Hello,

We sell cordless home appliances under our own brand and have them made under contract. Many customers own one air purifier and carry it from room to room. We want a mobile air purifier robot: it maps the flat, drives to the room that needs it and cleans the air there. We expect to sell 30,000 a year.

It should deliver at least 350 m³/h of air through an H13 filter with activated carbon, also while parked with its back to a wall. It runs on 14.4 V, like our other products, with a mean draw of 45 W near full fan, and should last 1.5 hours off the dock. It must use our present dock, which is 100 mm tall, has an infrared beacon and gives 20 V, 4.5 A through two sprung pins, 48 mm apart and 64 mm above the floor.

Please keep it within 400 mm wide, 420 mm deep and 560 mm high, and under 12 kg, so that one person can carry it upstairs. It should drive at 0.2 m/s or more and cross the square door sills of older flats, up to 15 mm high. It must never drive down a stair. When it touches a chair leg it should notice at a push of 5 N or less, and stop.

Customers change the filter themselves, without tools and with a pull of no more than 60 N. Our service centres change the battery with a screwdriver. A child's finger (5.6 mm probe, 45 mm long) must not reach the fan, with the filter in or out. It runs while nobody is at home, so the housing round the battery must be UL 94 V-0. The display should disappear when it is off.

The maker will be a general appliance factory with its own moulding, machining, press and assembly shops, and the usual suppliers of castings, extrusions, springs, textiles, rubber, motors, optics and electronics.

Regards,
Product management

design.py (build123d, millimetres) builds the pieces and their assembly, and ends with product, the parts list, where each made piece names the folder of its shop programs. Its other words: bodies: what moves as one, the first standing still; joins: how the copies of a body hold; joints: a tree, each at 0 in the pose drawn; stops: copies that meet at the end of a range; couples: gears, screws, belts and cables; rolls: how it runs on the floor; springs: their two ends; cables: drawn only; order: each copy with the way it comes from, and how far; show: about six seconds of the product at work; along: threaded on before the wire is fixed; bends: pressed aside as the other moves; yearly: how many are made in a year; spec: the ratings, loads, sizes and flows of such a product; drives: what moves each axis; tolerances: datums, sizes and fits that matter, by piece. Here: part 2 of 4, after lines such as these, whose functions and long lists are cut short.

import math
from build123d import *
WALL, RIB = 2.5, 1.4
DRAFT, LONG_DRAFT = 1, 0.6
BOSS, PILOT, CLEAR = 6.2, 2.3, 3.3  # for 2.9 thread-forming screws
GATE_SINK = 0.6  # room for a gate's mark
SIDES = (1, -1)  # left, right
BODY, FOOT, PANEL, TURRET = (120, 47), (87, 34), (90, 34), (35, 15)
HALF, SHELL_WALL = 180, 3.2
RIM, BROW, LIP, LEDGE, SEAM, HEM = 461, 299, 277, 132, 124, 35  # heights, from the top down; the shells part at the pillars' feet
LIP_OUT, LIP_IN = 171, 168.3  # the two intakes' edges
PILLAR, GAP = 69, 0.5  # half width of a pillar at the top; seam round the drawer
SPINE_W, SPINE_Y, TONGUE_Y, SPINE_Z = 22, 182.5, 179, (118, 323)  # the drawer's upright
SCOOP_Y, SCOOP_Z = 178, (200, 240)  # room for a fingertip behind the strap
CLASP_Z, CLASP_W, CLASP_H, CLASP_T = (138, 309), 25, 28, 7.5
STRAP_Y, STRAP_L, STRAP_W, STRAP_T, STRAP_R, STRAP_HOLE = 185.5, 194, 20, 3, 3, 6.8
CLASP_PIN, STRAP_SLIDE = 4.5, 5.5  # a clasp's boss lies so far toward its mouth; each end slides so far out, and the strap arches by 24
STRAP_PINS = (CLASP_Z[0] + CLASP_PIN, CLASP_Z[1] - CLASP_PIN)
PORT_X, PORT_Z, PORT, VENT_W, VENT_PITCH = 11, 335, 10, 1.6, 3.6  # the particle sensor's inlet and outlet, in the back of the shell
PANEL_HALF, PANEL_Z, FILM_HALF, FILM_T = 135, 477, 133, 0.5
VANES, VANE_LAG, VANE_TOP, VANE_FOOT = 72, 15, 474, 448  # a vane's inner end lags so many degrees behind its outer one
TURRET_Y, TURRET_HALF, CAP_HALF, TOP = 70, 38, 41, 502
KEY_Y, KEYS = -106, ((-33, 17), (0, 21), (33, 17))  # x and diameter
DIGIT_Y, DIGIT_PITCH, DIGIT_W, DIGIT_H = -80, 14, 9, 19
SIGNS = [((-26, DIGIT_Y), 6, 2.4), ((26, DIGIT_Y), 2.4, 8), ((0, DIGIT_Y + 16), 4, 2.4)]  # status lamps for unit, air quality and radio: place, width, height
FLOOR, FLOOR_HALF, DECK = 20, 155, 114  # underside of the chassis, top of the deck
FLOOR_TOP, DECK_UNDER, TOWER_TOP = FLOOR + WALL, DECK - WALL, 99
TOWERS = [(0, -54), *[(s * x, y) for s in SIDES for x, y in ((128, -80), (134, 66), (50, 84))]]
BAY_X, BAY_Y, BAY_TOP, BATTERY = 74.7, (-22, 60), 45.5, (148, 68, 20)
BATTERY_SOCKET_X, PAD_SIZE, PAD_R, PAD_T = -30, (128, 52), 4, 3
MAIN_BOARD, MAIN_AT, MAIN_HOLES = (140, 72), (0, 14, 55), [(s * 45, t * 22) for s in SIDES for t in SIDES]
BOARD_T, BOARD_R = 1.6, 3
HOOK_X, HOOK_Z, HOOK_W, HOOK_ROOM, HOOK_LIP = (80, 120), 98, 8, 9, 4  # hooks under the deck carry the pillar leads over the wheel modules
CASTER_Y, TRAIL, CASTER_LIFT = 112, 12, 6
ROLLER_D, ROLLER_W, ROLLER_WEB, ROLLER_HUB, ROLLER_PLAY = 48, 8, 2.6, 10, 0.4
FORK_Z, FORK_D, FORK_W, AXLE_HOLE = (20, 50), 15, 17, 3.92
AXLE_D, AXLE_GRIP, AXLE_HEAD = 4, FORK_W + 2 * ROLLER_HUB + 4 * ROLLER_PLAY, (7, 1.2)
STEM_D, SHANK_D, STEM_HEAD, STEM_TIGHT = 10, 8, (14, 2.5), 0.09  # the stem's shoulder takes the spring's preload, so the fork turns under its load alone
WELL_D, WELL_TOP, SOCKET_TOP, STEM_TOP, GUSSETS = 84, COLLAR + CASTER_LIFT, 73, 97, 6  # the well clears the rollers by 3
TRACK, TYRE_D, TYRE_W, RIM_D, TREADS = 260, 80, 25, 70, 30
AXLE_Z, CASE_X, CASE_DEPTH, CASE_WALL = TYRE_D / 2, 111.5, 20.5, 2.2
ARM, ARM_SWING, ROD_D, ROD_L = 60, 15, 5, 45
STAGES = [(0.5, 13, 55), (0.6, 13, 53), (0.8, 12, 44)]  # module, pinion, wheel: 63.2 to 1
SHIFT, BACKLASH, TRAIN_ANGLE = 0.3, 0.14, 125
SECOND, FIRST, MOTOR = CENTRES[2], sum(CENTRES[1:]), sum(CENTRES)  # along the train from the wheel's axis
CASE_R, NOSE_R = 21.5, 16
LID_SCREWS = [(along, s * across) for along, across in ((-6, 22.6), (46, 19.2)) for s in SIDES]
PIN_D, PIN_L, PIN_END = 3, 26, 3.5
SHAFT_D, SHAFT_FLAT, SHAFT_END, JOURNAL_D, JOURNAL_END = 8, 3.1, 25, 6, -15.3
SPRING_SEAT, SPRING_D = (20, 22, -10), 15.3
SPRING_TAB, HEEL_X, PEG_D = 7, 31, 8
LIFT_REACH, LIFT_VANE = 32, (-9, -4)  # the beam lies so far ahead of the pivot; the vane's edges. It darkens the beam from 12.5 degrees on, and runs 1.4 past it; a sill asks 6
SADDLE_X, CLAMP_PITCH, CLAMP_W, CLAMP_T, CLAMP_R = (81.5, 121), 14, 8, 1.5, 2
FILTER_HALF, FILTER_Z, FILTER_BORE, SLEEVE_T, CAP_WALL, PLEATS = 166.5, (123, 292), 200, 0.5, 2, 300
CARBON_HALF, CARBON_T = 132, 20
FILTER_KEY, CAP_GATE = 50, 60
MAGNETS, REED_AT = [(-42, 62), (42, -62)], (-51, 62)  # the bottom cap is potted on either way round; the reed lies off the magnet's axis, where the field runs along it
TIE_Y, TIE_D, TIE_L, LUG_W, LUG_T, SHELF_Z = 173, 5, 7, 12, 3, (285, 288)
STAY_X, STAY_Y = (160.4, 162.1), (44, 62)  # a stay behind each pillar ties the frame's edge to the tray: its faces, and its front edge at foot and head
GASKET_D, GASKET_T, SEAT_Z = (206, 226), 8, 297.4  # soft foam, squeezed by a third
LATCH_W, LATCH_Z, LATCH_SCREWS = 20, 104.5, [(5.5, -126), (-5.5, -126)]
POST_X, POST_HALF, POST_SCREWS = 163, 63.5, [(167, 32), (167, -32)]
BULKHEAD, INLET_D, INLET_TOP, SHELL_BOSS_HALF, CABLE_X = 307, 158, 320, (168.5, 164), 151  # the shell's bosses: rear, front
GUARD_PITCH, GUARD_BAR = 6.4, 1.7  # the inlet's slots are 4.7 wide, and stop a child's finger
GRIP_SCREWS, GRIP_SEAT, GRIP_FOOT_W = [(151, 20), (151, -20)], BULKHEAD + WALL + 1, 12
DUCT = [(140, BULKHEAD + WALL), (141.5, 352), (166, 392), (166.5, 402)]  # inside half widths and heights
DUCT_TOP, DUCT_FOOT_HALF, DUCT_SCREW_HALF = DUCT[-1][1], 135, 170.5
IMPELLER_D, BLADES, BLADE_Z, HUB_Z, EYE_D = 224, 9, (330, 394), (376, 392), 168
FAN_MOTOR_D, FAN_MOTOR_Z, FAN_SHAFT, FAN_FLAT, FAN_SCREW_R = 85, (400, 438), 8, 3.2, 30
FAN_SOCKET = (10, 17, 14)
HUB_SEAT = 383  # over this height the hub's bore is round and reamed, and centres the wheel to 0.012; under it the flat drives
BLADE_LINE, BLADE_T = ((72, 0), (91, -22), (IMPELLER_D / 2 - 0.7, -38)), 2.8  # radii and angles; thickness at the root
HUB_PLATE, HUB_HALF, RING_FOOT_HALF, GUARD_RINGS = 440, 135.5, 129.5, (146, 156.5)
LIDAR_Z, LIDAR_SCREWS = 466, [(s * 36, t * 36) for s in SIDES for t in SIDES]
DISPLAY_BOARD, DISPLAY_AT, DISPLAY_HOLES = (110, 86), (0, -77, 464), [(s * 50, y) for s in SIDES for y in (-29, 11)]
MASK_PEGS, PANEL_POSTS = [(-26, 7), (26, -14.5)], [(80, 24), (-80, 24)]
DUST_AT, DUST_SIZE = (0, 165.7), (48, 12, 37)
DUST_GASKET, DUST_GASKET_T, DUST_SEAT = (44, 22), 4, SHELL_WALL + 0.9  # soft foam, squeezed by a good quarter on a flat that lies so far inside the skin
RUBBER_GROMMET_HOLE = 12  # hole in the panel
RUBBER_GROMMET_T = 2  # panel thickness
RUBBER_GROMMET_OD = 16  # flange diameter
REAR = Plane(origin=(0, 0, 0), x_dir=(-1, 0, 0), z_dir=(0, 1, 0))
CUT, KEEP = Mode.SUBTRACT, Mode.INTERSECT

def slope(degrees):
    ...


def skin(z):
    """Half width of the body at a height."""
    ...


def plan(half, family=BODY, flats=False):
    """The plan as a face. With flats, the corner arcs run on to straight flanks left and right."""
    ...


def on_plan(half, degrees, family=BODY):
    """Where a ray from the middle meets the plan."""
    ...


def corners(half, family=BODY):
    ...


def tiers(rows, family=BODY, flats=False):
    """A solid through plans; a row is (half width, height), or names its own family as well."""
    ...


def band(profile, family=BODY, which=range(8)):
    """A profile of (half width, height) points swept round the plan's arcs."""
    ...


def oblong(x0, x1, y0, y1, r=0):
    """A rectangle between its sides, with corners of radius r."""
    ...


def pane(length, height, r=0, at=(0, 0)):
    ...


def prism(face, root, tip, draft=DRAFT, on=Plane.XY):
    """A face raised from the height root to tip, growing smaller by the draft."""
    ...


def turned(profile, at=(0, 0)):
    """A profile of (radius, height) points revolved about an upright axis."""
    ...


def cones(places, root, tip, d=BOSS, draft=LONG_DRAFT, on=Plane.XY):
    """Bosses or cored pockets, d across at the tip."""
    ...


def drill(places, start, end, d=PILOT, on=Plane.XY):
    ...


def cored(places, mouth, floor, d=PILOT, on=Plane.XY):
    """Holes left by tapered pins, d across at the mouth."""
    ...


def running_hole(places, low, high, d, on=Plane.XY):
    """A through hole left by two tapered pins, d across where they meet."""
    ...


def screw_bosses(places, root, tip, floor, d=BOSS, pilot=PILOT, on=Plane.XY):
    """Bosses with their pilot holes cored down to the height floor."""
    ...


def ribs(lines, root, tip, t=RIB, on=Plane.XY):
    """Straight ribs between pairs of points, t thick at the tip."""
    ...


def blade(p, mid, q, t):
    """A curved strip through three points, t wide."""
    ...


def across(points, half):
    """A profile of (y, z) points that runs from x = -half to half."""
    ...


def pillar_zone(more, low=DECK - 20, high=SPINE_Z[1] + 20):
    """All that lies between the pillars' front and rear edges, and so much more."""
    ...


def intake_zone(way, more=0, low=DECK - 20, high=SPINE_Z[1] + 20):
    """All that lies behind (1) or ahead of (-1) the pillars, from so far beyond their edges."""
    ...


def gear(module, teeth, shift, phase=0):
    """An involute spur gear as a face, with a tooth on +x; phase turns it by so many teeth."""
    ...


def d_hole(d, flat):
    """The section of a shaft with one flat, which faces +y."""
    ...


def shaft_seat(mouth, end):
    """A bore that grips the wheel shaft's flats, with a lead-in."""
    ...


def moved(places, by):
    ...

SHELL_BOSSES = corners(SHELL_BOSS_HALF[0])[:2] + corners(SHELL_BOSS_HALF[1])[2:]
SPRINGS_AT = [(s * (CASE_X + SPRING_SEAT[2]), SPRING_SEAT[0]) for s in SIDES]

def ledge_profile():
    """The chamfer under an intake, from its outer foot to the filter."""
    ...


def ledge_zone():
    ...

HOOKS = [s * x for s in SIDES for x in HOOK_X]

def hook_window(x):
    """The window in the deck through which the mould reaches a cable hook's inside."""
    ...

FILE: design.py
def make_deck():
    edge, front = skin(DECK) - SHELL_WALL - 0.9, ledge_zone()
    post_screws = [(s * x, y) for s in SIDES for x, y in POST_SCREWS]
    with BuildPart() as deck:
        add(tiers([(edge - 0.1, DECK_UNDER), (edge, DECK)]) - front)
        add(tiers([(LIP_OUT - 1, DECK_UNDER), (LIP_OUT - 0.9, DECK)]))
        add(band([*ledge_profile(), (LIP_IN - 0.5, DECK), (LIP_OUT - 0.9, DECK), (LIP_OUT - 0.6, LEDGE - 4), (skin(SEAM) - 3, SEAM)]) & front)  # the front ledge
        add(ribs([((s * (POST_X - 1), -POST_HALF), (s * (POST_X - 1), STAY_Y[0] - 4)) for s in SIDES], DECK - 1, DECK + 6))  # rails of the drawer
        lines = [((-145, y), (145, y)) for y in (-80, 44)] + [((-130, y), (130, y)) for y in (-105, 100)] + [((-134, -10), (134, -10))]
        lines += [((x, -140), (x, 140)) for x in (-20, 20)] + [((s * x0, y0), (s * x1, y1)) for s in SIDES for x0, y0, x1, y1 in ((128, -105, 128, -80), (128, -80, 134, -10), (134, -10, 134, 100))]
        lines += [((x, -140), (x, -80)) for x in (-70, 70)] + [((x, -10), (x, 140)) for x in (-70, 70)] + [((s * 134, y), (s * 162, y)) for s in SIDES for y in (-30, 30)]
        for s, (x, y) in zip(SIDES, SPRINGS_AT):  # from the springs and the posts to the towers
            lines += [((x, -10), (x, 44)), ((s * 70, y), (s * 134, y)), ((x + s * 4, y + 6), (s * 134, 66)), ((s * 162, 30), (s * 134, 66)), ((s * 162, -30), (s * 128, -80))]
        add(ribs(lines, DECK_UNDER + 1, DECK_UNDER - 9) + cones(SPRINGS_AT, DECK_UNDER + 1, DECK_UNDER - 9, SPRING_D + 4.6))
        cup = [(0, 0), (SPRING_D / 2 - 0.04, 0), (SPRING_D / 2 - 0.04, 3), (SPRING_D / 2 + 0.7, 5), (SPRING_D / 2 + 0.9, 9), (0, 9)]  # it grips the spring's end coil
        add([turned([(r, DECK_UNDER - depth) for r, depth in cup], at) for at in SPRINGS_AT], mode=CUT)
        screw_bosses(TOWERS, DECK_UNDER + 1, TOWER_TOP, DECK_UNDER + 0.5, BOSS + 0.6)
        screw_bosses(LATCH_SCREWS, DECK_UNDER + 1, LATCH_Z, DECK_UNDER + 1.5)
        crosses = [line for x, y in SPRINGS_AT for line in (((x - 5.7, y), (x + 5.7, y)), ((x, y - 5.7), (x, y + 5.7)))]
        add(ribs(crosses, DECK_UNDER + 1, AXLE_Z + SPRING_SEAT[1] + SPRING_TAB, 1.6))  # each guides a spring and is its arm's upper stop
        drill(post_screws, DECK_UNDER, DECK, CLEAR)
        add([prism(pane(14, 24, 3, (s * (POST_X + 9.5), 0)), DECK_UNDER, DECK, 0) for s in SIDES], mode=CUT)  # cable ways into the pillars
        add(prism(oblong(-LATCH_W / 2 - 1, LATCH_W / 2 + 1, -166.6, -150, 1), DECK_UNDER, DECK, 0), mode=CUT)
        for x in HOOKS:  # a lead is bent over a hook's lip, and the deck's ribs keep it in
            add(prism(pane(HOOK_W, HOOK_ROOM + 5.2, at=(x, -0.5)), DECK_UNDER + 1, HOOK_Z - 2))
            add(hook_window(x), mode=CUT)
            add(prism(pane(HOOK_W - 0.8, 1.6, at=(x, HOOK_ROOM / 2 + 0.9)), HOOK_Z, HOOK_Z + HOOK_LIP))
    return deck.part


LATCH_TOP = [(-120, LATCH_Z), (-132, LATCH_Z), (-152, 110.2), (-160.6, 116.2), (-161.6, 116.2), (-166, 113.1)]
LATCH_UNDER = [(-165.2, 111.8), (-161.1, 114.6), (-152.7, 108.7), (-132.2, LATCH_Z - 1.6), (-120, LATCH_Z - 1.6)]


def make_drawer_latch():
    """A leaf whose nose clicks in behind the drawer's front skirt."""
    with BuildPart() as latch:
        with BuildSketch(Plane.YZ):
            Polygon(*LATCH_TOP, (LATCH_TOP[-1][0], LATCH_UNDER[0][1] - 0.5), *LATCH_UNDER[1:], align=None)
        extrude(amount=LATCH_W / 2, both=True)
        drill(LATCH_SCREWS, LATCH_Z - 2, LATCH_Z, CLEAR)
    return latch.part


def make_rod_clamp():
    with BuildPart() as clamp:
        with BuildSketch():
            RectangleRounded(CLAMP_PITCH + CLAMP_W, CLAMP_W, CLAMP_R)
            with GridLocations(CLAMP_PITCH, 0, 2, 1):
                Circle(CLEAR / 2, mode=CUT)
        extrude(amount=CLAMP_T)
    return clamp.part


def make_caster_fork():
    """A sleeve for the stem and a boss for the axle, joined by two webs. It stands between the rollers."""
    (low, high), r, axle = FORK_Z, FORK_D / 2, (TRAIL, ROLLER_D / 2)
    web = Face(Wire.make_polygon([(r - 1.5, low), (TRAIL, low + 0.5), (TRAIL + 3, axle[1] + 2), (r - 1.5, high - 2)]))
    with BuildPart() as fork:
        add(Rot(Z=90) * turned([(0, low), (r, low), (r, high), (0, high)]))
        for s in SIDES:
            add(cones([axle], 0, s * FORK_W / 2, 2 * AXLE_D, on=Plane.YZ))
            add([prism(web, 0, s * 1.2, on=Plane.YZ), prism(oblong(0, TRAIL, axle[1] - 1.3, axle[1] + 1.3), 0, s * (r - 1), on=Plane.YZ)])
        running_hole([(0, 0)], low, high, STEM_D + 0.2)
        add(cones([(0, 0)], low, low + 0.6, STEM_D + 0.2, 45), mode=CUT)  # lead-in
        running_hole([axle], -FORK_W / 2, FORK_W / 2, AXLE_HOLE, Plane.YZ)
    return fork.part


def make_caster_roller():
    r, w, web, hub = ROLLER_D / 2, ROLLER_W / 2, ROLLER_WEB / 2, ROLLER_HUB / 2
    half = [(AXLE_D / 2 + 0.15, hub), (4.4, hub), (4.5, web), (r - 3.1, web), (r - 3, w), (r - 1.2, w), (r - 0.15, w - 1.6)]
    with BuildPart() as roller:
        with BuildSketch(Plane.XZ):
            Polygon(*half, (r, 0), *[(x, -z) for x, z in half[::-1]], (AXLE_D / 2 + 0.1, 0), align=None)
        revolve(axis=Axis.Z)
    return roller.part


STEM_CLIP, AXLE_CLIP = (7, 14, 0.9), (3.2, 7, 0.6)  # DIN 6799 sizes 7 and 3.2: groove, outside, thickness
STEM_GROOVE, STEM_FOOT, STEM_END = (STEM_TOP, STEM_TOP + STEM_CLIP[2] + 0.05), FORK_Z[0] - 0.5, STEM_TOP + 3.5  # the fork hangs on the head when the robot is lifted
STEM_PROFILE = [(0, STEM_FOOT - STEM_HEAD[1]), (STEM_HEAD[0] / 2, STEM_FOOT - STEM_HEAD[1]), (STEM_HEAD[0] / 2, STEM_FOOT), (STEM_D / 2, STEM_FOOT), (STEM_D / 2, FORK_Z[1]),
                (SHANK_D / 2, FORK_Z[1]), (SHANK_D / 2, STEM_END - 0.6), (SHANK_D / 2 - 0.6, STEM_END), (0, STEM_END)]


def make_caster_stem():
    """Its shank is pressed into the chassis, and a clip takes the spring's pull."""
    with BuildPart() as stem:
        with BuildSketch(Plane.XZ):
            Polygon(*STEM_PROFILE, align=None)
            add(oblong(STEM_CLIP[0] / 2, SHANK_D, *STEM_GROOVE), mode=CUT)
        revolve(axis=Axis.Z)
    return stem.part


AXLE_GROOVE, AXLE_END = (-AXLE_GRIP - AXLE_CLIP[2] - 0.05, -AXLE_GRIP), -AXLE_GRIP - 2.5
AXLE_PROFILE = [(0, AXLE_END), (AXLE_D / 2 - 0.4, AXLE_END), (AXLE_D / 2, AXLE_END + 0.4), (AXLE_D / 2, 0), (AXLE_HEAD[0] / 2, 0), (AXLE_HEAD[0] / 2, AXLE_HEAD[1]), (0, AXLE_HEAD[1])]


def make_caster_axle():
    """A smooth pin that is tight in the fork; a roller turns on each end, under its head and under a clip."""
    with BuildPart() as axle:
        with BuildSketch(Plane.XZ):
            Polygon(*AXLE_PROFILE, align=None)
            add(oblong(AXLE_CLIP[0] / 2, AXLE_D, *AXLE_GROOVE), mode=CUT)
        revolve(axis=Axis.Z)
    return axle.part


# ================================================================ wheel modules
def train(along, aside=0):
    x, y = polar(1, TRAIN_ANGLE)
    return along * x - aside * y, along * y + aside * x


def case_outline(more=0):
    """The gear case's outline, with the train along +x."""
    big, small = CASE_R + more, NOSE_R + more
    lean = math.degrees(math.acos((big - small) / MOTOR))
    a, b = Vector(polar(big, lean)), Vector(MOTOR, 0) + Vector(polar(small, lean))
    flip = lambda p: Vector(p.X, -p.Y)
    return Face(Wire([Edge.make_line(flip(a), flip(b)), Edge.make_three_point_arc(flip(b), (MOTOR + small, 0), b), Edge.make_line(b, a), Edge.make_three_point_arc(a, (-big, 0), flip(a))]))


SWING_X, SWING_Y = polar(1, ARM_SWING)
HEEL = (HEEL_X, (FLOOR_TOP + PEG_D / 2 - AXLE_Z + (HEEL_X + ARM) * SWING_Y) / SWING_X)  # it lands on the chassis when the wheel hangs


def make_left_gear_case():
    """The gear case is the suspension arm as well. Its plate runs on ahead of the pivot as the lift barrier's vane."""
    pivot, vane_tip, (seat_x, seat_y, seat_z) = (-ARM, 0), -ARM - LIFT_REACH - 3.5, SPRING_SEAT
    along, screws, pins = Rot(Z=TRAIN_ANGLE), [train(*p) for p in LID_SCREWS], [train(FIRST), train(SECOND)]
    with BuildPart() as case:
        with BuildSketch():
            add(along * case_outline())
            Polygon((-ARM - 3, LIFT_VANE[1]), (vane_tip, LIFT_VANE[1]), (vane_tip, LIFT_VANE[0]), (-ARM + 1, LIFT_VANE[0]), (-ARM + 5, -5), (0, -5), (HEEL[0], HEEL[1] - 3), (seat_x + 9, seat_y), (0, seat_y), (-38, 36), (-ARM - 3, 4), align=None)
            for at, d in [(pivot, 11), (HEEL, PEG_D), *[(p, BOSS + 0.6) for p in screws]]:
                with Locations(at):
                    Circle(d / 2)
        extrude(amount=WALL)
        add(prism(along * case_outline(), 0, -CASE_DEPTH, LONG_DRAFT))
        add(cones(screws, 0, -CASE_DEPTH) + cones([pivot], 0, -CASE_DEPTH - WALL, 10.2) + cones([HEEL], 0, -8, PEG_D - 0.4))
        add(ribs([((-ARM + 3, -3), (-19, -3)), ((-ARM + 1, 3), (-36, 34.5)), ((seat_x, seat_y - 2), (seat_x + 1.5, 10))], 0, -CASE_DEPTH + 1, 1.6))
        add(ribs([((5, seat_y - 1.3), (seat_x + 8.5, seat_y - 1.3))], 0, -CASE_DEPTH + 1, 2.2) + ribs([((seat_x + 7, seat_y - 2), (HEEL[0] - 0.5, HEEL[1] + 2.5))], 0, -7, 1.6))  # the spring's shelf
        add(prism(Face(Wire.make_polygon([(seat_x - 6, seat_y - 1), (seat_x + 6, seat_y - 1), (seat_x + 6, seat_y + 1.5), (seat_x, seat_y + SPRING_TAB), (seat_x - 4, seat_y + SPRING_TAB), (seat_x - 6, seat_y + 1.5)])), seat_z - 1.2, seat_z + 1.2, 0))  # its point finds the spring while the arm hangs
        add(prism(along * case_outline(0.2 - CASE_WALL), -CASE_DEPTH, 0, LONG_DRAFT), mode=CUT)
        add(cones([(0, 0)], WALL, 7.5, 20.4) + cones(pins, WALL, PIN_END + 1.5, 5.8) + cones(pins[:1], 0, -7.7, 5.8))
        add(turned([(0, 0), (8.5, 0), (8.15, 0.5), (7.98, 2.6), (7.98, 5.5), (6.5, 5.5), (6.5, 7.5), (0, 7.5)]), mode=CUT)  # seat of the 688 bearing
        for at, mouth in zip(pins, (-7.7, 0)):  # a tapered way in, then the seat that grips the pin
            add(cones([at], mouth, PIN_END - 2.9, PIN_D, DRAFT), mode=CUT)
        drill(pins, PIN_END - 2.9, PIN_END, PIN_D - 0.03)
        cored(screws, -CASE_DEPTH, 0)
        running_hole([pivot], -CASE_DEPTH - WALL, WALL, ROD_D + 0.15)
        cored([HEEL], -8, 0, 4)
    return case.part


def make_right_gear_case():
    with BuildPart() as case:
        add(mirror(make_left_gear_case(), Plane.YZ, mode=Mode.PRIVATE))
    return case.part


def make_gear_lid():
    """Its inner face lies on z = 0, with the train along +x."""
    pins, pin_end = [(FIRST, 0), (SECOND, 0)], PIN_END - PIN_L + CASE_DEPTH
    with BuildPart() as lid:
        with BuildSketch():
            add(case_outline(-0.2))
            with Locations(*LID_SCREWS):
                Circle(BOSS / 2 + 0.3)
        extrude(amount=-WALL)
        add(prism(case_outline(0.05 - CASE_WALL), 0, 0.8, 8) - prism(case_outline(-1.2 - CASE_WALL), 0, 0.8, 0))  # lap of the seam
        add(cones([(0, 0)], 0, 5, 17) + cones(pins[:1], 0, 0.8, 5.8) + cones(pins[1:], 0, 5.7, 5.8) + cones(pins, -WALL, pin_end - 1.5, 5.6))
        add(turned([(0, -0.8), (5.3, -0.8), (5.3, 0), (6.48, 0), (6.48, 2.9), (6.6, 4.6), (6.9, 5), (0, 5)]), mode=CUT)  # seat of the 686 bearing
        add(cones(pins, 6, pin_end - 0.2, PIN_D + 0.02), mode=CUT)
        drill(LID_SCREWS, -WALL, 0, CLEAR)
        drill([(MOTOR, 0)], -WALL, 0, 10.1)
        drill([(MOTOR, 8), (MOTOR, -8)], -WALL, 0, 2.8)
    return lid.part


PINION_W, MOTOR_SHAFT, MOTOR_FLAT = 5.5, 2.3, 0.85


def pinion_section(stage):
    """It has a gap toward -x, where its wheel lies."""
    module, teeth, _ = STAGES[stage]
    return gear(module, teeth, SHIFT, (teeth + 1) / 2)


def make_motor_pinion():
    outline, bore = pinion_section(0), d_hole(MOTOR_SHAFT + 0.05, MOTOR_FLAT + 0.025)
    with BuildPart() as pinion:
        with BuildSketch():
            add(outline)
            add(bore, mode=CUT)
        extrude(amount=PINION_W)
    return pinion.part


def cluster(stage, wheel_z, pinion_z):
    """The wheel of one stage and the pinion of the next, on a 3 mm pin."""
    (module, _, teeth), middle = STAGES[stage], sum(wheel_z) / 2
    add(prism(gear(module, teeth, -SHIFT), *wheel_z, 0))
    rim = module * (teeth / 2 - 1.25 - SHIFT) - 2
    add(turned([(6.3, middle + 1.2), (rim - 0.2, middle + 1.2), (rim, wheel_z[1]), (6.1, wheel_z[1])]), mode=CUT)
    add(turned([(3.3, middle - 1.2), (rim - 0.2, middle - 1.2), (rim, wheel_z[0]), (3.1, wheel_z[0])]), mode=CUT)
    add(prism(pinion_section(stage + 1), wheel_z[1], pinion_z, 0))
    drill([(0, 0)], wheel_z[0], pinion_z, PIN_D + 0.2)


FIRST_Z, SECOND_Z, OUTPUT_Z = (-19.5, -15.4, -8), (-14.5, -8.4, -0.4), (JOURNAL_END + 1, -8, -0.5)  # each gear's three faces


def make_first_gear():
    with BuildPart() as part:
        cluster(0, FIRST_Z[:2], FIRST_Z[2])
    return part.part


def make_second_gear():
    with BuildPart() as part:
        cluster(1, SECOND_Z[:2], SECOND_Z[2])
    return part.part


def make_output_gear():
    (module, _, teeth), (hub, low, high) = STAGES[2], OUTPUT_Z
    with BuildPart() as wheel:
        add(prism(gear(module, teeth, -SHIFT), low, high, 0))
        for face, web in ((low, low + 2.4), (high, high - 2.4)):
            add(turned([(7, web), (13.6, web), (13.8, face), (6.8, face)]), mode=CUT)
        add(cones([(0, 0)], low, hub, 11.6))
        shaft_seat(high, hub)
    return wheel.part


SHAFT_COLLAR, SHAFT_TAP, SHAFT_DRILL, SHAFT_EDGE = (10, -0.5, 0.5), 10, 13, 0.5  # diameter and faces; depths of the M4 thread and its hole; chamfer
SHAFT_FLATS = [(JOURNAL_END, SHAFT_COLLAR[1]), (9, SHAFT_END)]


def make_wheel_shaft():
    r, j, (d, low, high) = SHAFT_D / 2, JOURNAL_D / 2, SHAFT_COLLAR
    with BuildPart() as shaft:
        with BuildSketch(Plane.XZ):
            Polygon((0, -CASE_DEPTH), (j - SHAFT_EDGE, -CASE_DEPTH), (j, SHAFT_EDGE - CASE_DEPTH), (j, JOURNAL_END), (r - SHAFT_EDGE, JOURNAL_END), (r, JOURNAL_END + SHAFT_EDGE),
                    (r, low), (d / 2, low), (d / 2, high), (r, high),
                    (r, SHAFT_END - SHAFT_EDGE), (r - SHAFT_EDGE, SHAFT_END), (0, SHAFT_END), align=None)
        revolve(axis=Axis.Z)
        add([Rot(Z=a) * prism(oblong(-d, d, SHAFT_FLAT, d), *ends, 0) for ends in SHAFT_FLATS for a in (0, 180)], mode=CUT)
        tip = SHAFT_END - SHAFT_DRILL
        add(turned([(0, SHAFT_END), (2, SHAFT_END), (2, SHAFT_END - SHAFT_TAP), (1.65, SHAFT_END - SHAFT_TAP), (1.65, tip), (0, tip - 1)]), mode=CUT)
    return shaft.part


WHEEL_Z = TRACK / 2 - CASE_X  # the tyre's middle
WEB_Z = SHAFT_END - 0.1 - WALL  # the shaft stands just proud of the web, so the screw clamps its washer on steel
RIM_PROFILE = [(RIM_D / 2 - 0.4, WHEEL_Z - TYRE_W / 2), (RIM_D / 2, WEB_Z + 1), (RIM_D / 2 - 0.1, WHEEL_Z + TYRE_W / 2)]


def make_wheel_hub():
    low, high, r = RIM_PROFILE[0][1], RIM_PROFILE[2][1], RIM_D / 2 - WALL
    with BuildPart() as hub:
        with BuildSketch(Plane.XZ):
            Polygon((0, WEB_Z), (r - 0.3, WEB_Z), (r, low), *RIM_PROFILE, (r, high), (r - 0.1, WEB_Z + WALL), (0, WEB_Z + WALL), align=None)
        revolve(axis=Axis.Z)
        add(cones([(0, 0)], WEB_Z, SHAFT_FLATS[1][0], SHAFT_D + 6))
        add(ribs([(polar(6, a), polar(r + 1, a)) for a in range(0, 360, 45)], WEB_Z + 1, low + 6))
        shaft_seat(SHAFT_FLATS[1][0], WEB_Z + WALL)
    return hub.part


def make_tyre():
    low, high, r = RIM_PROFILE[0][1], RIM_PROFILE[2][1], TYRE_D / 2
    with BuildPart() as tyre:
        with BuildSketch(Plane.XZ):
            Polygon(*RIM_PROFILE, (r - 2, high), (r - 0.15, high - 2), (r, WHEEL_Z), (r - 0.15, low + 2), (r - 2, low), align=None)
        revolve(axis=Axis.Z)
        for edge, phase in ((low, 0.25), (high, 0.75)):  # staggered tread, open to each side
            groove = prism(oblong(r - 1.6, r + 2, -1.7, 1.7), edge, WHEEL_Z + math.copysign(1, edge - WHEEL_Z))
            add([Rot(Z=(k + phase) * 360 / TREADS) * groove for k in range(TREADS)], mode=CUT)
    return tyre.part


# ================================================================ drawer and filter
def tray_body(less, low, high):
    rear = prism(oblong(-200, 200, PILLAR + 1 + less, 200), low, high, DRAFT)
    rows = lambda half: [(half - less, low), (half - less - (high - low) * slope(DRAFT), high)]
    ears = prism(oblong(less - STAY_X[1] - 0.2, STAY_X[1] + 0.2 - less, STAY_Y[0] - 2 + less, PILLAR + 6), low, high, DRAFT)  # under the frame's stays
    return tiers(rows(FILTER_HALF + 0.8), flats=True) + (tiers(rows(skin(DECK) - WALL)) & rear) + ears


def make_drawer_tray():
    """The filter stands on it, over a key that fits its bottom cap."""
    top = FILTER_Z[0]
    with BuildPart() as tray:
        add(tray_body(0, DECK, top))
        add(tiers([(FILTER_KEY, top), (FILTER_KEY - 2, top + 5)], TURRET))
        add([tray_body(2.2, DECK, top - WALL), tiers([(FILTER_KEY - 1.5, top - WALL), (FILTER_KEY - 3.5, top + 5 - WALL)], TURRET)], mode=CUT)
        add(cones([(s * CAP_GATE, 0) for s in SIDES], top, top - GATE_SINK, 7, 20), mode=CUT)  # room for the cap's gate mark
        with BuildPart():
            add(ribs([((x, -180), (x, 180)) for x in (-120, -65, 65, 120)] + [((-180, y), (180, y)) for y in (-120, -65, 65, 120)], top - 1, DECK + 0.5))
            add(tray_body(1, DECK, top), mode=KEEP)
    return tray.part

def spine(less=0):
    (low, high), ramp = SCOOP_Z, 2 * (SPINE_Y + 1 - SCOOP_Y)
    scoop = across([(SPINE_Y + 1 - less, low - ramp), (SCOOP_Y - less, low), (SCOOP_Y - less, high), (SPINE_Y + 1 - less, high + ramp)], SPINE_W)
    return prism(oblong(less - SPINE_W / 2, SPINE_W / 2 - less, SPINE_Z[0] + less, BROW - GAP - less, 0), LIP_IN - 4, SPINE_Y - less, DRAFT, REAR) - scoop


def clasp_pads(d, top, root=TONGUE_Y):
    return cones([(0, z) for z in STRAP_PINS], root, top, d, 10, REAR)


FRAME_INSIDE = [(skin(DECK) - WALL, DECK), (skin(DECK) - WALL - 0.16, FILTER_Z[0]), (LIP_IN, LEDGE - 2.6), (LIP_IN, LIP), (skin(BROW) - SHELL_WALL, BROW)]


def tie_pin(top):
    """The shelf's hole. It is a little wider than the filter's peg, which finds it with its point."""
    return cones([(0, TIE_Y)], top, SHELF_Z[0] - 1, TIE_D + 0.3)


def stays():
    """They stand on the tray and are welded to it."""
    (foot, head), low, root = STAY_Y, FILTER_Z[0], PILLAR + 20
    more = (root - PILLAR) * slope(LONG_DRAFT)
    outline = across([(foot, low), (root, low), (PILLAR, LEDGE - 1), (PILLAR + 2, LIP), (head, LIP - 3), (foot, LEDGE)], HALF)
    plates = [prism(oblong(*sorted((s * (STAY_X[0] - more), s * (STAY_X[1] + more))), DECK, BROW), root, foot - 1, LONG_DRAFT, REAR) for s in SIDES]
    return [plate & outline for plate in plates]


def make_drawer_frame():
    with BuildPart() as frame:
        lower = [(skin(DECK), DECK + 0.4), *ledge_profile()[1:], (LIP_IN - 1, LEDGE + 0.1), (LIP_IN - 1, DECK + 0.1)]
        upper = [(LIP_IN - 1, LIP - 0.1), (LIP_OUT, LIP + 0.1), (skin(BROW), BROW - GAP - 0.3), (LIP_IN - 1, BROW - GAP + 0.1)]
        add([band(lower), band(upper)])
        add(tiers([(skin(z), z) for z in (DECK + 0.2, BROW - GAP)]) & pillar_zone(GAP + SHELL_WALL))  # the edges beside the pillars
        add(spine())
        add(tiers(FRAME_INSIDE), mode=CUT)
        add(intake_zone(1, GAP), mode=KEEP)
        add(stays())
        add(prism(pane(SPINE_W - 0.6, SPINE_Z[1] - BROW + 2, at=(0, (SPINE_Z[1] + BROW - 2) / 2)), TONGUE_Y, SPINE_Y, DRAFT, REAR))
        add(clasp_pads(11, STRAP_Y, SPINE_Y - WALL))
        add([spine(2.3), *clasp_pads(6.4, STRAP_Y - WALL)], mode=CUT)
        with BuildPart():  # two ribs in the upright
            add(ribs([((x, STRAP_PINS[0] + 8), (x, LIP - 2)) for x in (-3, 3)], SPINE_Y, LIP_IN, on=REAR))
            add(spine(1), mode=KEEP)
        cheeks = ribs([((x, SHELF_Z[0] - 4), (x, STRAP_PINS[1] + 6)) for x in (-8, 8)], SPINE_Y - 1, STRAP_Y - 0.2, 2.2, REAR)
        add([cheek - across([(SPINE_Y, SHELF_Z[0] - 4), (STRAP_Y, SHELF_Z[0] - 4), (STRAP_Y, SHELF_Z[0] + 8)], SPINE_W) for cheek in cheeks])  # under the strap, they carry the tongue
        add(prism(oblong(1 - SPINE_W / 2, SPINE_W / 2 - 1, *SHELF_Z), SPINE_Y - 1, LIP_IN - 1, DRAFT, REAR))  # the shelf, and over it the way in for the filter's lug
        add([*tie_pin(SHELF_Z[1] + 1), prism(oblong(-LUG_W / 2 - 1, LUG_W / 2 + 1, SHELF_Z[1] + 4, BROW + 1), LIP_IN, TONGUE_Y - 1, DRAFT, REAR)], mode=CUT)
        drill([(0, z) for z in STRAP_PINS], SPINE_Y, STRAP_Y, CLEAR, REAR)
    return frame.part


def make_pull_strap():
    with BuildPart() as strap:
        with BuildSketch():
            RectangleRounded(STRAP_L, STRAP_W, STRAP_R)
            with GridLocations(STRAP_PINS[1] - STRAP_PINS[0] + STRAP_SLIDE, 0, 2, 1):
                SlotCenterToCenter(STRAP_SLIDE, STRAP_HOLE, mode=CUT)
        extrude(amount=STRAP_T)
    return strap.part


def strap_way():
    return prism(oblong(-STRAP_W / 2 - 0.4, STRAP_W / 2 + 0.4, -CLASP_H, -8), -WALL, STRAP_T + 0.1)


def make_strap_clasp():
    """Its boss stands on z = 0; the strap slides on it, and leaves toward -y."""
    top = CLASP_T
    with BuildPart() as clasp:
        add(prism(pane(CLASP_W + 0.4, CLASP_H, 4), -WALL, top, 2))
        chamfer(clasp.edges().group_by(Axis.Z)[-1], 0.8)
        add(prism(pane(CLASP_W - 3.4, CLASP_H - 3.8, 2), -WALL, top - 2, DRAFT), mode=CUT)
        add(strap_way(), mode=CUT)
        screw_bosses([(0, -CLASP_PIN)], top - 1, 0, top - 1.2)
    return clasp.part


CAP_HALF_WIDTH, CAP_RIM, SLEEVE_H = FILTER_HALF - SLEEVE_T, 9, FILTER_Z[1] - FILTER_Z[0] - LUG_T - 1


def filter_cap():
    """A shallow pan that the filter packs are potted into; its floor lies on z = 0."""
    add(tiers([(CAP_HALF_WIDTH - 0.1, 0), (CAP_HALF_WIDTH, CAP_RIM)], flats=True))
    add(tiers([(CAP_HALF_WIDTH - CAP_WALL, CAP_WALL), (CAP_HALF_WIDTH - CAP_WALL + 0.2, CAP_RIM)], flats=True), mode=CUT)
    dam = CARBON_HALF - CARBON_T - 0.3
    add(tiers([(dam, 1), (dam - 0.15, CAP_RIM)], flats=True) - tiers([(dam - CAP_WALL, 1), (dam - CAP_WALL + 0.15, CAP_RIM)], flats=True))


def make_filter_bottom_cap():
    with BuildPart() as cap:
        filter_cap()
        add(tiers([(FILTER_KEY + 1.8, CAP_WALL), (FILTER_KEY - 0.6, 6 + CAP_WALL)], TURRET))
        add(tiers([(FILTER_KEY + 0.4, 0), (FILTER_KEY - 2, 6)], TURRET), mode=CUT)
        screw_bosses(MAGNETS, 1, CAP_WALL + 3, CAP_WALL, 13, 10.1)
    return cap.part


def make_filter_top_cap():
    r = FILTER_BORE / 2
    with BuildPart() as cap:
        add(prism(oblong(-LUG_W / 2, LUG_W / 2, -TIE_Y - TIE_D / 2 - 1, 6 - CAP_HALF_WIDTH, 3.5), 0, LUG_T))  # the lug, whose peg ties the filter to the drawer's upright
        filter_cap()
        add(turned([(r - CAP_WALL, 1), (r - CAP_WALL + 0.15, CAP_RIM), (r - 0.15, CAP_RIM), (r, 1)]))  # this lip stiffens the gasket's seat
        drill([(0, 0)], 0, CAP_WALL, FILTER_BORE - 2 * CAP_WALL + 0.2)
        add(turned([(0, LUG_T), (TIE_D / 2, LUG_T), (TIE_D / 2 - 0.05, LUG_T + TIE_L - 3), (0.7, LUG_T + TIE_L), (0, LUG_T + TIE_L)], (0, -TIE_Y)))
        cored([(0, -TIE_Y)], 0, TIE_L, 2)
    return cap.part


def make_filter_sleeve():
    with BuildPart() as sleeve:
        with BuildSketch():
            add(plan(FILTER_HALF, flats=True))
            add(plan(FILTER_HALF - SLEEVE_T, flats=True), mode=CUT)
        extrude(amount=SLEEVE_H)
    return sleeve.part


def make_filter_gasket():
    with BuildPart() as gasket:
        with BuildSketch():
            Circle(GASKET_D[1] / 2)
            Circle(GASKET_D[0] / 2, mode=CUT)
        extrude(amount=GASKET_T)
    return gasket.part


# ================================================================ frame and fan
def make_pillar_post():
    back, ends = POST_X + 2.2, ((DECK, 1), (BULKHEAD, -1))
    with BuildPart() as post:
        add(prism(oblong(-POST_HALF, POST_HALF, DECK, BULKHEAD), POST_X, back, 0, Plane.YZ))
        lines = [((y, DECK + 3), (y, BULKHEAD - 3)) for y in (-52, -22, 22, 52)] + [((s * 22, z), (s * 52, z)) for s in SIDES for z in (150, 190, 230, 270)]
        add(ribs(lines, back - 1, HALF - 5, on=Plane.YZ))
        for z, way in ends:
            for x, y in POST_SCREWS:
                add(prism(pane(BOSS + 0.8, 16, at=(y, z + 8 * way)), back - 1, x + BOSS / 2, LONG_DRAFT, Plane.YZ))
        add(tiers([(skin(DECK) - SHELL_WALL - 0.4, z) for z in (DECK, BULKHEAD)]), mode=KEEP)
        for z, way in ends:
            cored(POST_SCREWS, z, z + 14 * way)
        add(prism(oblong(-13, 13, BULKHEAD - 20, BULKHEAD + 5, 3), POST_X, back, 0, Plane.YZ), mode=CUT)  # the cables leave here
    return post.part


DUCT_FEET, DUCT_SCREWS = corners(DUCT_FOOT_HALF, FOOT), corners(DUCT_SCREW_HALF)
BULKHEAD_SCREWS = SHELL_BOSSES + [(s * x, y) for s in SIDES for x, y in POST_SCREWS]
GRIP_BOSSES = [(s * x, y) for s in SIDES for x, y in GRIP_SCREWS]


def make_bulkhead():
    r, seat, top = INLET_D / 2, GASKET_D[1] / 2 + 2, BULKHEAD + WALL
    with BuildPart() as bulkhead:
        add(tiers([(skin(BULKHEAD) - SHELL_WALL - 0.4, z) for z in (BULKHEAD, top)]))
        add(prism(oblong(-HALF, HALF, skin(BULKHEAD) - DUST_SEAT - 0.4, HALF), BULKHEAD, top, 0), mode=CUT)
        drill([(0, 0)], BULKHEAD, top, 2 * (seat + 17))
        with BuildSketch(Plane.XZ):  # the gasket's seat with its ramp, and the bell mouth
            with BuildLine():
                Polyline((r + 13, SEAT_Z), (seat, SEAT_Z), (seat + 18, BULKHEAD), (seat + 18, top), (seat + 17, top), (seat - 0.7, SEAT_Z + WALL), (r + 13, SEAT_Z + WALL))
                RadiusArc((r + 13, SEAT_Z + WALL), (r + 2.8, SEAT_Z + 12.5), 10.5)
                Polyline((r + 2.8, SEAT_Z + 12.5), (r + 2.2, INLET_TOP), (r, INLET_TOP), (r + 0.3, SEAT_Z + 12.5))
                RadiusArc((r + 0.3, SEAT_Z + 12.5), (r + 13, SEAT_Z), -13)
            make_face()
        revolve(axis=Axis.Z)
        rings, bar = [r + GUARD_BAR / 2 - k * GUARD_PITCH for k in range(1, 13)], GUARD_BAR / 2
        add([turned([(x - bar, INLET_TOP), (x + bar, INLET_TOP), (x + bar - 0.1, INLET_TOP - 3), (x - bar + 0.1, INLET_TOP - 3)]) for x in rings])  # finger guard
        add(ribs([(polar(rings[-4] if a % 90 else rings[-1], a), polar(r + 1, a)) for a in range(0, 360, 30)], INLET_TOP, INLET_TOP - 4, 1.8))
        add(cones(DUCT_FEET, top, BROW + 0.5))
        cored(DUCT_FEET, top, BROW)
        add(cones(GRIP_BOSSES, top, BROW + 0.5) + cones(GRIP_BOSSES, top, GRIP_SEAT - 0.02, BOSS + 1))
        cored(GRIP_BOSSES, GRIP_SEAT, BROW)
        drill(BULKHEAD_SCREWS, BULKHEAD, top, CLEAR)
        add(prism(pane(DUST_SIZE[0] + 4, DUST_SIZE[1] + 4, 1.5, DUST_AT), top, top + 8) - prism(pane(DUST_SIZE[0] + 0.7, DUST_SIZE[1] + 0.7, at=DUST_AT), top + 8, top))
        add([prism(pane(12, 22, 3, (s * CABLE_X, 0)), BULKHEAD, top, 0) for s in SIDES], mode=CUT)  # the pillar leads' plugs pass these holes
    return bulkhead.part


def make_sensor_gasket():
    """It joins each port of the particle sensor to its own vent, and keeps out the air inside the shell."""
    with BuildPart() as gasket:
        with BuildSketch():
            RectangleRounded(*DUST_GASKET, 2)
            with GridLocations(2 * PORT_X, 0, 2, 1):
                RectangleRounded(PORT, PORT, 2, mode=CUT)
        extrude(amount=DUST_GASKET_T)
    return gasket.part


def cable_notches(low, high, inner):
    return [prism(oblong(*sorted((s * inner, s * 200)), -8, 8), high, low) for s in SIDES]


def make_fan_duct():
    foot, flange = DUCT[0][1], skin(DUCT_TOP) - SHELL_WALL - 0.4
    with BuildPart() as duct:
        add(tiers([(half + WALL + 0.3 * (k in (1, 2)), z - 0.8 * (k in (1, 2))) for k, (half, z) in enumerate(DUCT)], FOOT))
        add(tiers([(flange, DUCT_TOP - WALL), (flange, DUCT_TOP)]))
        add(tiers([(DUCT[0][0], foot + WALL), *DUCT[1:]], FOOT), mode=CUT)
        add(tiers([(DUCT_FOOT_HALF - 5, foot), (DUCT_FOOT_HALF - 5, foot + WALL)], FOOT), mode=CUT)
        drill(DUCT_FEET, foot, foot + WALL, CLEAR)
        add(cones(DUCT_SCREWS, DUCT_TOP - 1, DUCT_TOP - 9))
        cored(DUCT_SCREWS, DUCT_TOP, DUCT_TOP - 9)
        add(cable_notches(DUCT_TOP - WALL, DUCT_TOP, DUCT[-1][0] + WALL + 0.3), mode=CUT)
    return duct.part


FAN_SCREWS = [polar(FAN_SCREW_R, a) for a in range(45, 360, 90)]
GROMMET_SEAT = HUB_PLATE + RUBBER_GROMMET_T


def vane_line(place):
    """A vane's outer end, and its run in to the skirt under the panel; place goes from 0 to 1 round the plan."""
    outer = plan(HALF - 4.4).outer_wire().position_at(place)
    return outer, Vector(on_plan(PANEL_HALF - 1.2, math.degrees(math.atan2(outer.Y, outer.X)) - VANE_LAG, PANEL)) - outer


RING_SCREWS = [tuple(outer + run.normalized() * 9.5)[:2] for outer, run in (vane_line((k + 0.5) / VANES) for k in range(12, VANES, VANES // 4))]  # a driver reaches them between two vanes


def make_outlet_guide():
    """Fixed blades between the duct's last wall and the hub, which carries motor, lidar and display."""
    low, plate, wall, flange = DUCT_TOP, HUB_PLATE + WALL, DUCT[-1][0], skin(DUCT_TOP) - SHELL_WALL - 0.4
    with BuildPart() as guide:
        add([tiers([(flange, low), (flange, low + WALL)]), tiers([(wall + 2.8, low), (wall + 2.3, VANE_FOOT)], FOOT)])
        add(tiers([(wall, low), (wall + 0.5, VANE_FOOT)], FOOT), mode=CUT)
        add(tiers([(HUB_HALF + 0.5, low), (HUB_HALF, VANE_FOOT)], PANEL))
        for a in range(0, 360, 45):
            add(prism(blade(on_plan(HUB_HALF - 0.5, a - 7, PANEL), on_plan((HUB_HALF + wall) / 2, a - 1, FOOT), on_plan(wall + 1.2, a + 2, FOOT), 2.4), low, HUB_PLATE, LONG_DRAFT))
        add([band([(half - 0.9, low), (half + 0.9, low), (half + 0.8, low + 6), (half - 0.8, low + 6)], FOOT) for half in GUARD_RINGS])  # finger guard
        add([tiers([(HUB_HALF - 2, low), (HUB_HALF - WALL, HUB_PLATE)], PANEL), tiers([(HUB_HALF - 2.1, plate), (HUB_HALF - 2, VANE_FOOT)], PANEL)], mode=CUT)
        cup = FAN_MOTOR_D / 2 + 4
        add(turned([(cup, HUB_PLATE), (cup + 0.4, HUB_PLATE - 26), (cup + 1.8, HUB_PLATE - 26), (cup + 2.2, HUB_PLATE)]))
        add(ribs([(polar(cup + 1, a), on_plan(HUB_HALF - 1.5, a, PANEL)) for a in range(22, 360, 45)], HUB_PLATE + 1, HUB_PLATE - 12))
        screw_bosses(moved(LIDAR_SCREWS, (0, TURRET_Y)), plate - 1, LIDAR_Z, plate)
        screw_bosses(moved(DISPLAY_HOLES, DISPLAY_AT), plate - 1, DISPLAY_AT[2], plate)
        screw_bosses(RING_SCREWS, low + 1, VANE_FOOT, VANE_FOOT - 9, BOSS + 0.8)
        add(cones(RING_SCREWS, low, VANE_FOOT - 11, 3.6), mode=CUT)
        add(cones(PANEL_POSTS, plate - 1, PANEL_Z - WALL, 8))
        add(cones(PANEL_POSTS, PANEL_Z - WALL, plate, 4.4), mode=CUT)
        drill(FAN_SCREWS, HUB_PLATE, plate, RUBBER_GROMMET_HOLE)
        drill(FAN_SCREWS, GROMMET_SEAT, plate, RUBBER_GROMMET_OD + 3)
        drill([(0, 0)], HUB_PLATE, plate, 24)
        for width, floor in ((RUBBER_GROMMET_HOLE - 0.8, HUB_PLATE), (RUBBER_GROMMET_OD + 2, GROMMET_SEAT)):  # the grommets slide in from the middle; the slots also cool the motor
            add([Rot(Z=a) * prism(pane(2 * FAN_SCREW_R, width), floor, plate, 0) for a in (45, 135)], mode=CUT)
        drill(DUCT_SCREWS, low, low + WALL, CLEAR)
        add(cable_notches(plate, VANE_FOOT, HUB_HALF - 5) + cable_notches(HUB_PLATE - 8, VANE_FOOT, wall - 1), mode=CUT)
        add([prism(oblong(*sorted((s * (wall + 3.1), s * 200)), -8, 8), low, low + WALL, 0) for s in SIDES], mode=CUT)
    return guide.part


def make_impeller():
    """Backward-curved; it turns anticlockwise, seen from above."""
    r, top = IMPELLER_D / 2, BLADE_Z[1]
    with BuildPart() as impeller:
        with BuildSketch(Plane.XZ):
            Polygon((0, HUB_Z[0]), (7, HUB_Z[0]), (7.2, top - 10), (16, top - 10), (60, top), (r + 2, top), (r + 2, top + WALL), (59.6, top + WALL), (15.6, top - 7.5), (7.2, top - 7.5), (7, HUB_Z[1]), (0, HUB_Z[1]), align=None)
        revolve(axis=Axis.Z)
        vane = prism(blade(*[polar(*p) for p in BLADE_LINE], BLADE_T), top, BLADE_Z[0], LONG_DRAFT)
        add([Rot(Z=k * 360 / BLADES) * vane for k in range(BLADES)])
        add(prism(d_hole(FAN_SHAFT + 0.1, FAN_FLAT + 0.05), HUB_Z[0], HUB_SEAT + 0.5, 0), mode=CUT)
        bore = FAN_SHAFT / 2
        add(turned([(0, HUB_Z[1]), (bore + 0.3, HUB_Z[1]), (bore, HUB_Z[1] - 0.3), (bore, HUB_SEAT), (0, HUB_SEAT - bore / slope(59))]), mode=CUT)
    return impeller.part


def make_impeller_shroud():
    """Welded to the blades' ends, which its rim centres; the bell mouth reaches into its eye."""
    r, eye, z = IMPELLER_D / 2 + 0.15, EYE_D / 2, BLADE_Z[0]
    with BuildPart() as shroud:
        with BuildSketch(Plane.XZ):
            with BuildLine():
                Polyline((eye + 10, z), (r, z), (r + 0.2, z + 2), (r + 1.8, z + 2), (r + 2, z - 2), (eye + 10, z - 2))
                RadiusArc((eye + 10, z - 2), (eye + 2.2, z - 9.5), -8)
                Polyline((eye + 2.2, z - 9.5), (eye + 1.9, z - 14), (eye, z - 14), (eye + 0.2, z - 9.5))
                RadiusArc((eye + 0.2, z - 9.5), (eye + 10, z), 10)
            make_face()
        revolve(axis=Axis.Z)
    return shroud.part


# ================================================================ top
def vane(place):
    (outer, run), shoulder = vane_line(place), 11
    inward, reach = run.normalized(), run.length

    def side(way):
        at = lambda u, z: outer + inward * u + Vector(-inward.Y, inward.X) * way * (1.05 - (z - VANE_FOOT) * slope(0.8)) + Vector(0, 0, z)
        start, crest = at(0.3, VANE_TOP - shoulder), at(shoulder + 0.3, VANE_TOP)
        return Wire([Edge.make_line(at(0, VANE_FOOT), start), Edge.make_three_point_arc(start, at(0.3 + 0.3 * shoulder, VANE_TOP - 0.3 * shoulder), crest),
                     Edge.make_three_point_arc(crest, at((reach + shoulder) / 2, VANE_TOP - 1.8), at(reach, VANE_TOP - 7)),
                     Edge.make_line(at(reach, VANE_TOP - 7), at(reach, VANE_FOOT)), Edge.make_line(at(reach, VANE_FOOT), at(0, VANE_FOOT))])

    return Solid.make_loft([side(1), side(-1)], ruled=True)


def make_vane_ring():
    low, outer, seat = VANE_FOOT, skin(VANE_FOOT) - SHELL_WALL - 0.3, PANEL_Z - WALL
    with BuildPart() as ring:
        add(tiers([(outer, low), (outer - 0.15, RIM - 1)]))
        add([tiers([(DUCT[-1][0] + 0.5, low), (DUCT[-1][0] + 0.6, low + 2)], FOOT), tiers([(outer - WALL, low + 2), (outer - 2.2, RIM - 1)])], mode=CUT)
        add(tiers([(PANEL_HALF + 1, low), (PANEL_HALF, seat)], PANEL))
        quarter = [vane(k / VANES) for k in range(VANES // 4)]
        add([Rot(Z=a) * v for a in range(0, 360, 90) for v in quarter])
        add([tiers([(PANEL_HALF - 2.2, low + WALL), (PANEL_HALF - 1.9, seat)], PANEL), tiers([(RING_FOOT_HALF, low), (RING_FOOT_HALF, low + WALL)], PANEL)], mode=CUT)
        drill(RING_SCREWS, low, low + 2, CLEAR)
    return ring.part


SEGMENTS = [((0, 1), 0), ((1, 0.5), 90), ((1, -0.5), 90), ((0, -1), 0), ((-1, -0.5), 90), ((-1, 0.5), 90), ((0, 0), 0)]  # a to g: place and angle
LAMPS = [(k * DIGIT_PITCH + x * DIGIT_W / 2, DIGIT_Y + y * DIGIT_H / 2, angle) for k in (-1, 0, 1) for (x, y), angle in SEGMENTS]


def lit_shapes(more=0):
    """The three digits' bars, the status lamps, and a ring of two halves round each key."""
    bars = [Pos(x, y) * Rot(Z=angle) * pane(5.6 + 2 * more, 1.8 + 2 * more, 0.5) for x, y, angle in LAMPS] + [pane(w + 2 * more, h + 2 * more, 0.5, at) for at, w, h in SIGNS]
    halves = [(x, d / 2 - 1, way, 90 - math.degrees(1.8 / (d / 2 - 1))) for x, d in KEYS for way in (90, 270)]
    return bars + [Pos(x, KEY_Y) * blade(*[polar(r, way + t * sweep) for t in (-1, 0, 1)], 1.8 + 2 * more) for x, r, way, sweep in halves]


def make_top_panel():
    under = PANEL_Z - WALL
    with BuildPart() as panel:
        add(tiers([(PANEL_HALF, under), (PANEL_HALF - 0.03, PANEL_Z - 0.8), (PANEL_HALF - 0.9, PANEL_Z)], PANEL))
        add(band([(PANEL_HALF - 2.1, under), (PANEL_HALF - 2.5, under - 3), (PANEL_HALF - 3.5, under - 3), (PANEL_HALF - 3.7, under)], PANEL))  # spigot
        add(prism(Pos(0, TURRET_Y) * plan(TURRET_HALF + 0.5, TURRET), under, PANEL_Z, 0), mode=CUT)
        add([prism(face, under, PANEL_Z, 0) for face in lit_shapes(0.1)], mode=CUT)
        add(prism(plan(FILM_HALF + 0.3, PANEL), PANEL_Z - FILM_T, PANEL_Z, 0), mode=CUT)
    return panel.part


def make_panel_film():
    """One unbroken smoked face over the whole panel: bars, lamps and keys show through it only while they are lit."""
    with BuildPart() as film:
        with BuildSketch():
            add(plan(FILM_HALF, PANEL))
            add(Pos(0, TURRET_Y) * plan(TURRET_HALF + 0.5, TURRET), mode=CUT)
        extrude(amount=FILM_T)
    return film.part


def display_face(more=0):
    return oblong(-46 - more, 46 + more, KEY_Y - 13 - more, DIGIT_Y + 21 + more, 3 + more)


def make_light_guide():
    under = PANEL_Z - WALL
    with BuildPart() as guide:
        add(prism(display_face(), under, under - 1.5))
        add([prism(face, under, PANEL_Z - FILM_T) for face in lit_shapes()])
        add(cones([(x, KEY_Y) for x, _ in KEYS], under - 1.5, under, 11, 3), mode=CUT)  # the touch springs reach up here
    return guide.part


def make_light_mask():
    """It keeps each bar's and each key's light in its own cell."""
    low, top = DISPLAY_AT[2] + BOARD_T, PANEL_Z - WALL - 1.5
    cells = [Pos(x, y) * Rot(Z=angle) * pane(5.8, 2.4, 0.7) for x, y, angle in LAMPS] + [Face(Wire.make_circle(d / 2)).moved(Pos(x, KEY_Y)) for x, d in KEYS]
    cells += [pane(w + 0.4, h + 0.6, 0.7, at) for at, w, h in SIGNS]
    cells += [pane(4, 4.5, 0.7, (k * DIGIT_PITCH, DIGIT_Y + s * DIGIT_H / 4)) for k in (-1, 0, 1) for s in SIDES]  # these and the next only core it out
    cells += [pane(5.6, 1.8, 0.7, (s * DIGIT_PITCH / 2, DIGIT_Y + k * DIGIT_H / 2)) for k in (-1, 0, 1) for s in SIDES] + [pane(2, 7, 0.7, (22.2, DIGIT_Y))]
    with BuildPart() as mask:
        add(prism(display_face(), top, top - 1.5))
        add(prism(pane(3 * DIGIT_PITCH + 0.6, DIGIT_H + 5.6, 1.5, (0, DIGIT_Y)), top - 1, low, LONG_DRAFT))
        for (x, y), w, h in SIGNS:  # each status lamp's cell joins the digits' block
            add(prism(oblong(min(x - w / 2 - 1.8, 20), max(x + w / 2 + 1.8, -20), min(y - h / 2 - 1.8, DIGIT_Y + 12), y + h / 2 + 1.8, 1), top - 1, low, LONG_DRAFT))
        for x, d in KEYS:
            add(cones([(x, KEY_Y)], top - 1, low, d + 3))
        pegs = moved(MASK_PEGS, DISPLAY_AT)
        add(cones(pegs, top - 1, low, 3.6) + cones(pegs, low, low - 2, 2.3))
        add([prism(face, low, top, LONG_DRAFT) for face in cells], mode=CUT)
    return mask.part


def make_turret_window():
    """A dark hood that passes infrared; its flange is bonded under the panel."""
    foot, top = PANEL_Z - 2 * WALL, TOP - 2
    with BuildPart() as window:
        with BuildSketch(Plane.XY.offset(foot)):
            RectangleRounded(88, 88, 20)
        extrude(amount=WALL)
        add(tiers([(TURRET_HALF + 0.3, foot + 1), (TURRET_HALF - 0.3, top)], TURRET))
        add(tiers([(TURRET_HALF - 1.6, foot), (TURRET_HALF - 2.2, top - 2)], TURRET), mode=CUT)
        add(cones([(0, 0)], top - 2, top - 2 - GATE_SINK, 9, 45))
        add(cones([(0, 0)], top, top - GATE_SINK, 7, 45), mode=CUT)  # dimple for the gate
    return window.part


def make_turret_cap():
    with BuildPart() as cap:
        add(tiers([(CAP_HALF, TOP - 6), (CAP_HALF - 0.2, TOP - 1.5), (CAP_HALF - 2.2, TOP)], TURRET))
        add(tiers([(TURRET_HALF + 0.1, TOP - 6), (TURRET_HALF - 0.2, TOP - 2)], TURRET), mode=CUT)
    return cap.part


# ================================================================ boards
def board(size, holes):
    with BuildSketch() as outline:
        RectangleRounded(*size, BOARD_R)
        for at, d in holes:
            with Locations(at):
                Circle(d / 2, mode=CUT)
    return outline.sketch


def make_main_board():
    outline = board(MAIN_BOARD, [(at, 3.2) for at in MAIN_HOLES])
    with BuildPart() as part:
        extrude(outline, BOARD_T)
    return part.part


def make_display_board():
    outline = board(DISPLAY_BOARD, [(at, 3.2) for at in DISPLAY_HOLES] + [(at, 2.5) for at in MASK_PEGS])
    with BuildPart() as part:
        extrude(outline, BOARD_T)
    return part.part


# ================================================================ bought parts
def revolved(profile):
    with BuildPart() as part:
        with BuildSketch(Plane.XZ):
            Polygon(*profile, align=None)
        revolve(axis=Axis.Z)
    return part.part


def tube(bore, outer, length):
    """Also a washer, a sleeve or a bearing's ring; teeth, slits and balls are left out"""
    return revolved([(bore / 2, 0), (outer / 2, 0), (outer / 2, length), (bore / 2, length)])


def pin(d, length, edge=0.3):
    return revolved([(0, 0), (d / 2 - edge, 0), (d / 2, edge), (d / 2, length - edge), (d / 2 - edge, length), (0, length)])


def make_battery():
    """The pack carries a keyed socket on its rear face, so it is changed through its door."""
    pack = block(*BATTERY, 4)
    with BuildPart() as battery:
        add([pack, prism(oblong(BATTERY_SOCKET_X - 14, BATTERY_SOCKET_X, BATTERY[1] / 2 - 1, BATTERY[1] / 2 + 10), 1, 10, 0)])
    return battery.part


def pan_screw(d, length, head, height, tapping=True):
    point, run = (0.1 * d, 0.8 * d) if tapping else (0.38 * d, 0.12 * d)
    with BuildPart() as screw:
        add(turned([(0, -length), (point, -length), (d / 2, run - length), (d / 2, 0), (head / 2, 0), (head / 2, 0.5 * height), (0.33 * head, height), (0, height)]))
        with Locations((0, 0, height)):
            for angle in (0, 90):
                Box(0.5 * head, 0.13 * head, height, rotation=(0, 0, angle), mode=CUT)
    return screw.part


def make_bumper_screw():
    """Its head has a washer's rim, which is the bumper's outer stop."""
    screw = pan_screw(3.9, 12, 7.4, 3.6)
    with BuildPart() as part:
        add([screw, turned([(0, 0), (6, 0), (6, 1), (0, 1)])])
    return part.part


def e_clip(groove, outside, thickness):
    mouth, far = 0.41 * groove, 0.55 * outside
    with BuildPart() as clip:
        with BuildSketch():
            Circle(outside / 2)
            Circle(groove / 2, mode=CUT)
            Polygon((-mouth, 0), (mouth, 0), (mouth, groove / 2), (0.6 * groove, far), (-0.6 * groove, far), (-mouth, groove / 2), align=None, mode=CUT)
        extrude(amount=thickness)
    return clip.part


def make_impeller_nut():
    with BuildPart() as nut:
        with BuildSketch():
            RegularPolygon(5, 6, major_radius=False)
        extrude(amount=5)
        add(cones([(0, 0)], 5, 7, 8.4, 10))
        drill([(0, 0)], 0, 7, 6)
    return nut.part


CAN_D, CAN_L = 27.7, 38  # size 385


def make_wheel_motor():
    """Its front lies on z = 0; the Hall sensor's board sits on its tail."""
    with BuildPart() as motor:
        add(turned([(0, 2), (5, 2), (5, 0), (CAN_D / 2 - 1, 0), (CAN_D / 2, -1), (CAN_D / 2, -CAN_L), (5, -CAN_L), (5, -CAN_L - 1.5), (CAN_D / 2, -CAN_L - 1.5), (CAN_D / 2, -CAN_L - 3), (0, -CAN_L - 3)]))
        add([prism(pane(4, 14, at=(11, 0)), -CAN_L - 3, -CAN_L - 8, 0), prism(pane(1.6, 4, at=(-8.8, 0)), -CAN_L - 3, -CAN_L - 7, 0)])  # socket and Hall sensor
        drill([(0, 0)], -CAN_L - 3, 2, MOTOR_SHAFT + 0.1)
        drill([(0, 8), (0, -8)], -3.5, 0, 2.5)
    return motor.part


def make_wheel_motor_rotor():
    """The shaft with the eight-pole encoder disc."""
    r = MOTOR_SHAFT / 2
    with BuildPart() as rotor:
        add(turned([(0, 9), (r - 0.2, 9), (r, 8.8), (r, -CAN_L - 4), (7, -CAN_L - 4), (7, -CAN_L - 7), (0, -CAN_L - 7)]))
        add(prism(oblong(-2, 2, MOTOR_FLAT, 2), WALL + 0.5, 9, 0), mode=CUT)
    return rotor.part


def make_fan_motor():
    (low, high), r = FAN_MOTOR_Z, FAN_MOTOR_D / 2
    with BuildPart() as motor:
        add(turned([(5.1, low), (15, low), (16, low + 3), (r - 3, low + 3), (r, low + 6), (r, high - 3), (r - 3, high), (0, high), (0, high - 6), (5.1, high - 6)]))
        add(prism(pane(*FAN_SOCKET[:2]), high, high + FAN_SOCKET[2], 0))  # keyed socket, open toward +x
        drill(FAN_SCREWS, high - 8, high, 4)
    return motor.part


def make_fan_motor_rotor():
    low, high = HUB_Z
    with BuildPart() as rotor:
        add(turned([(0, low - 11), (2.5, low - 11), (3, low - 10.5), (3, low + 0.5), (FAN_SHAFT / 2, low + 0.5), (FAN_SHAFT / 2, high), (5, high), (5, FAN_MOTOR_Z[1] - 7), (0, FAN_MOTOR_Z[1] - 7)]))
        add(prism(oblong(-9, 9, FAN_FLAT, 9), low, HUB_SEAT + 1, 0), mode=CUT)
    return rotor.part
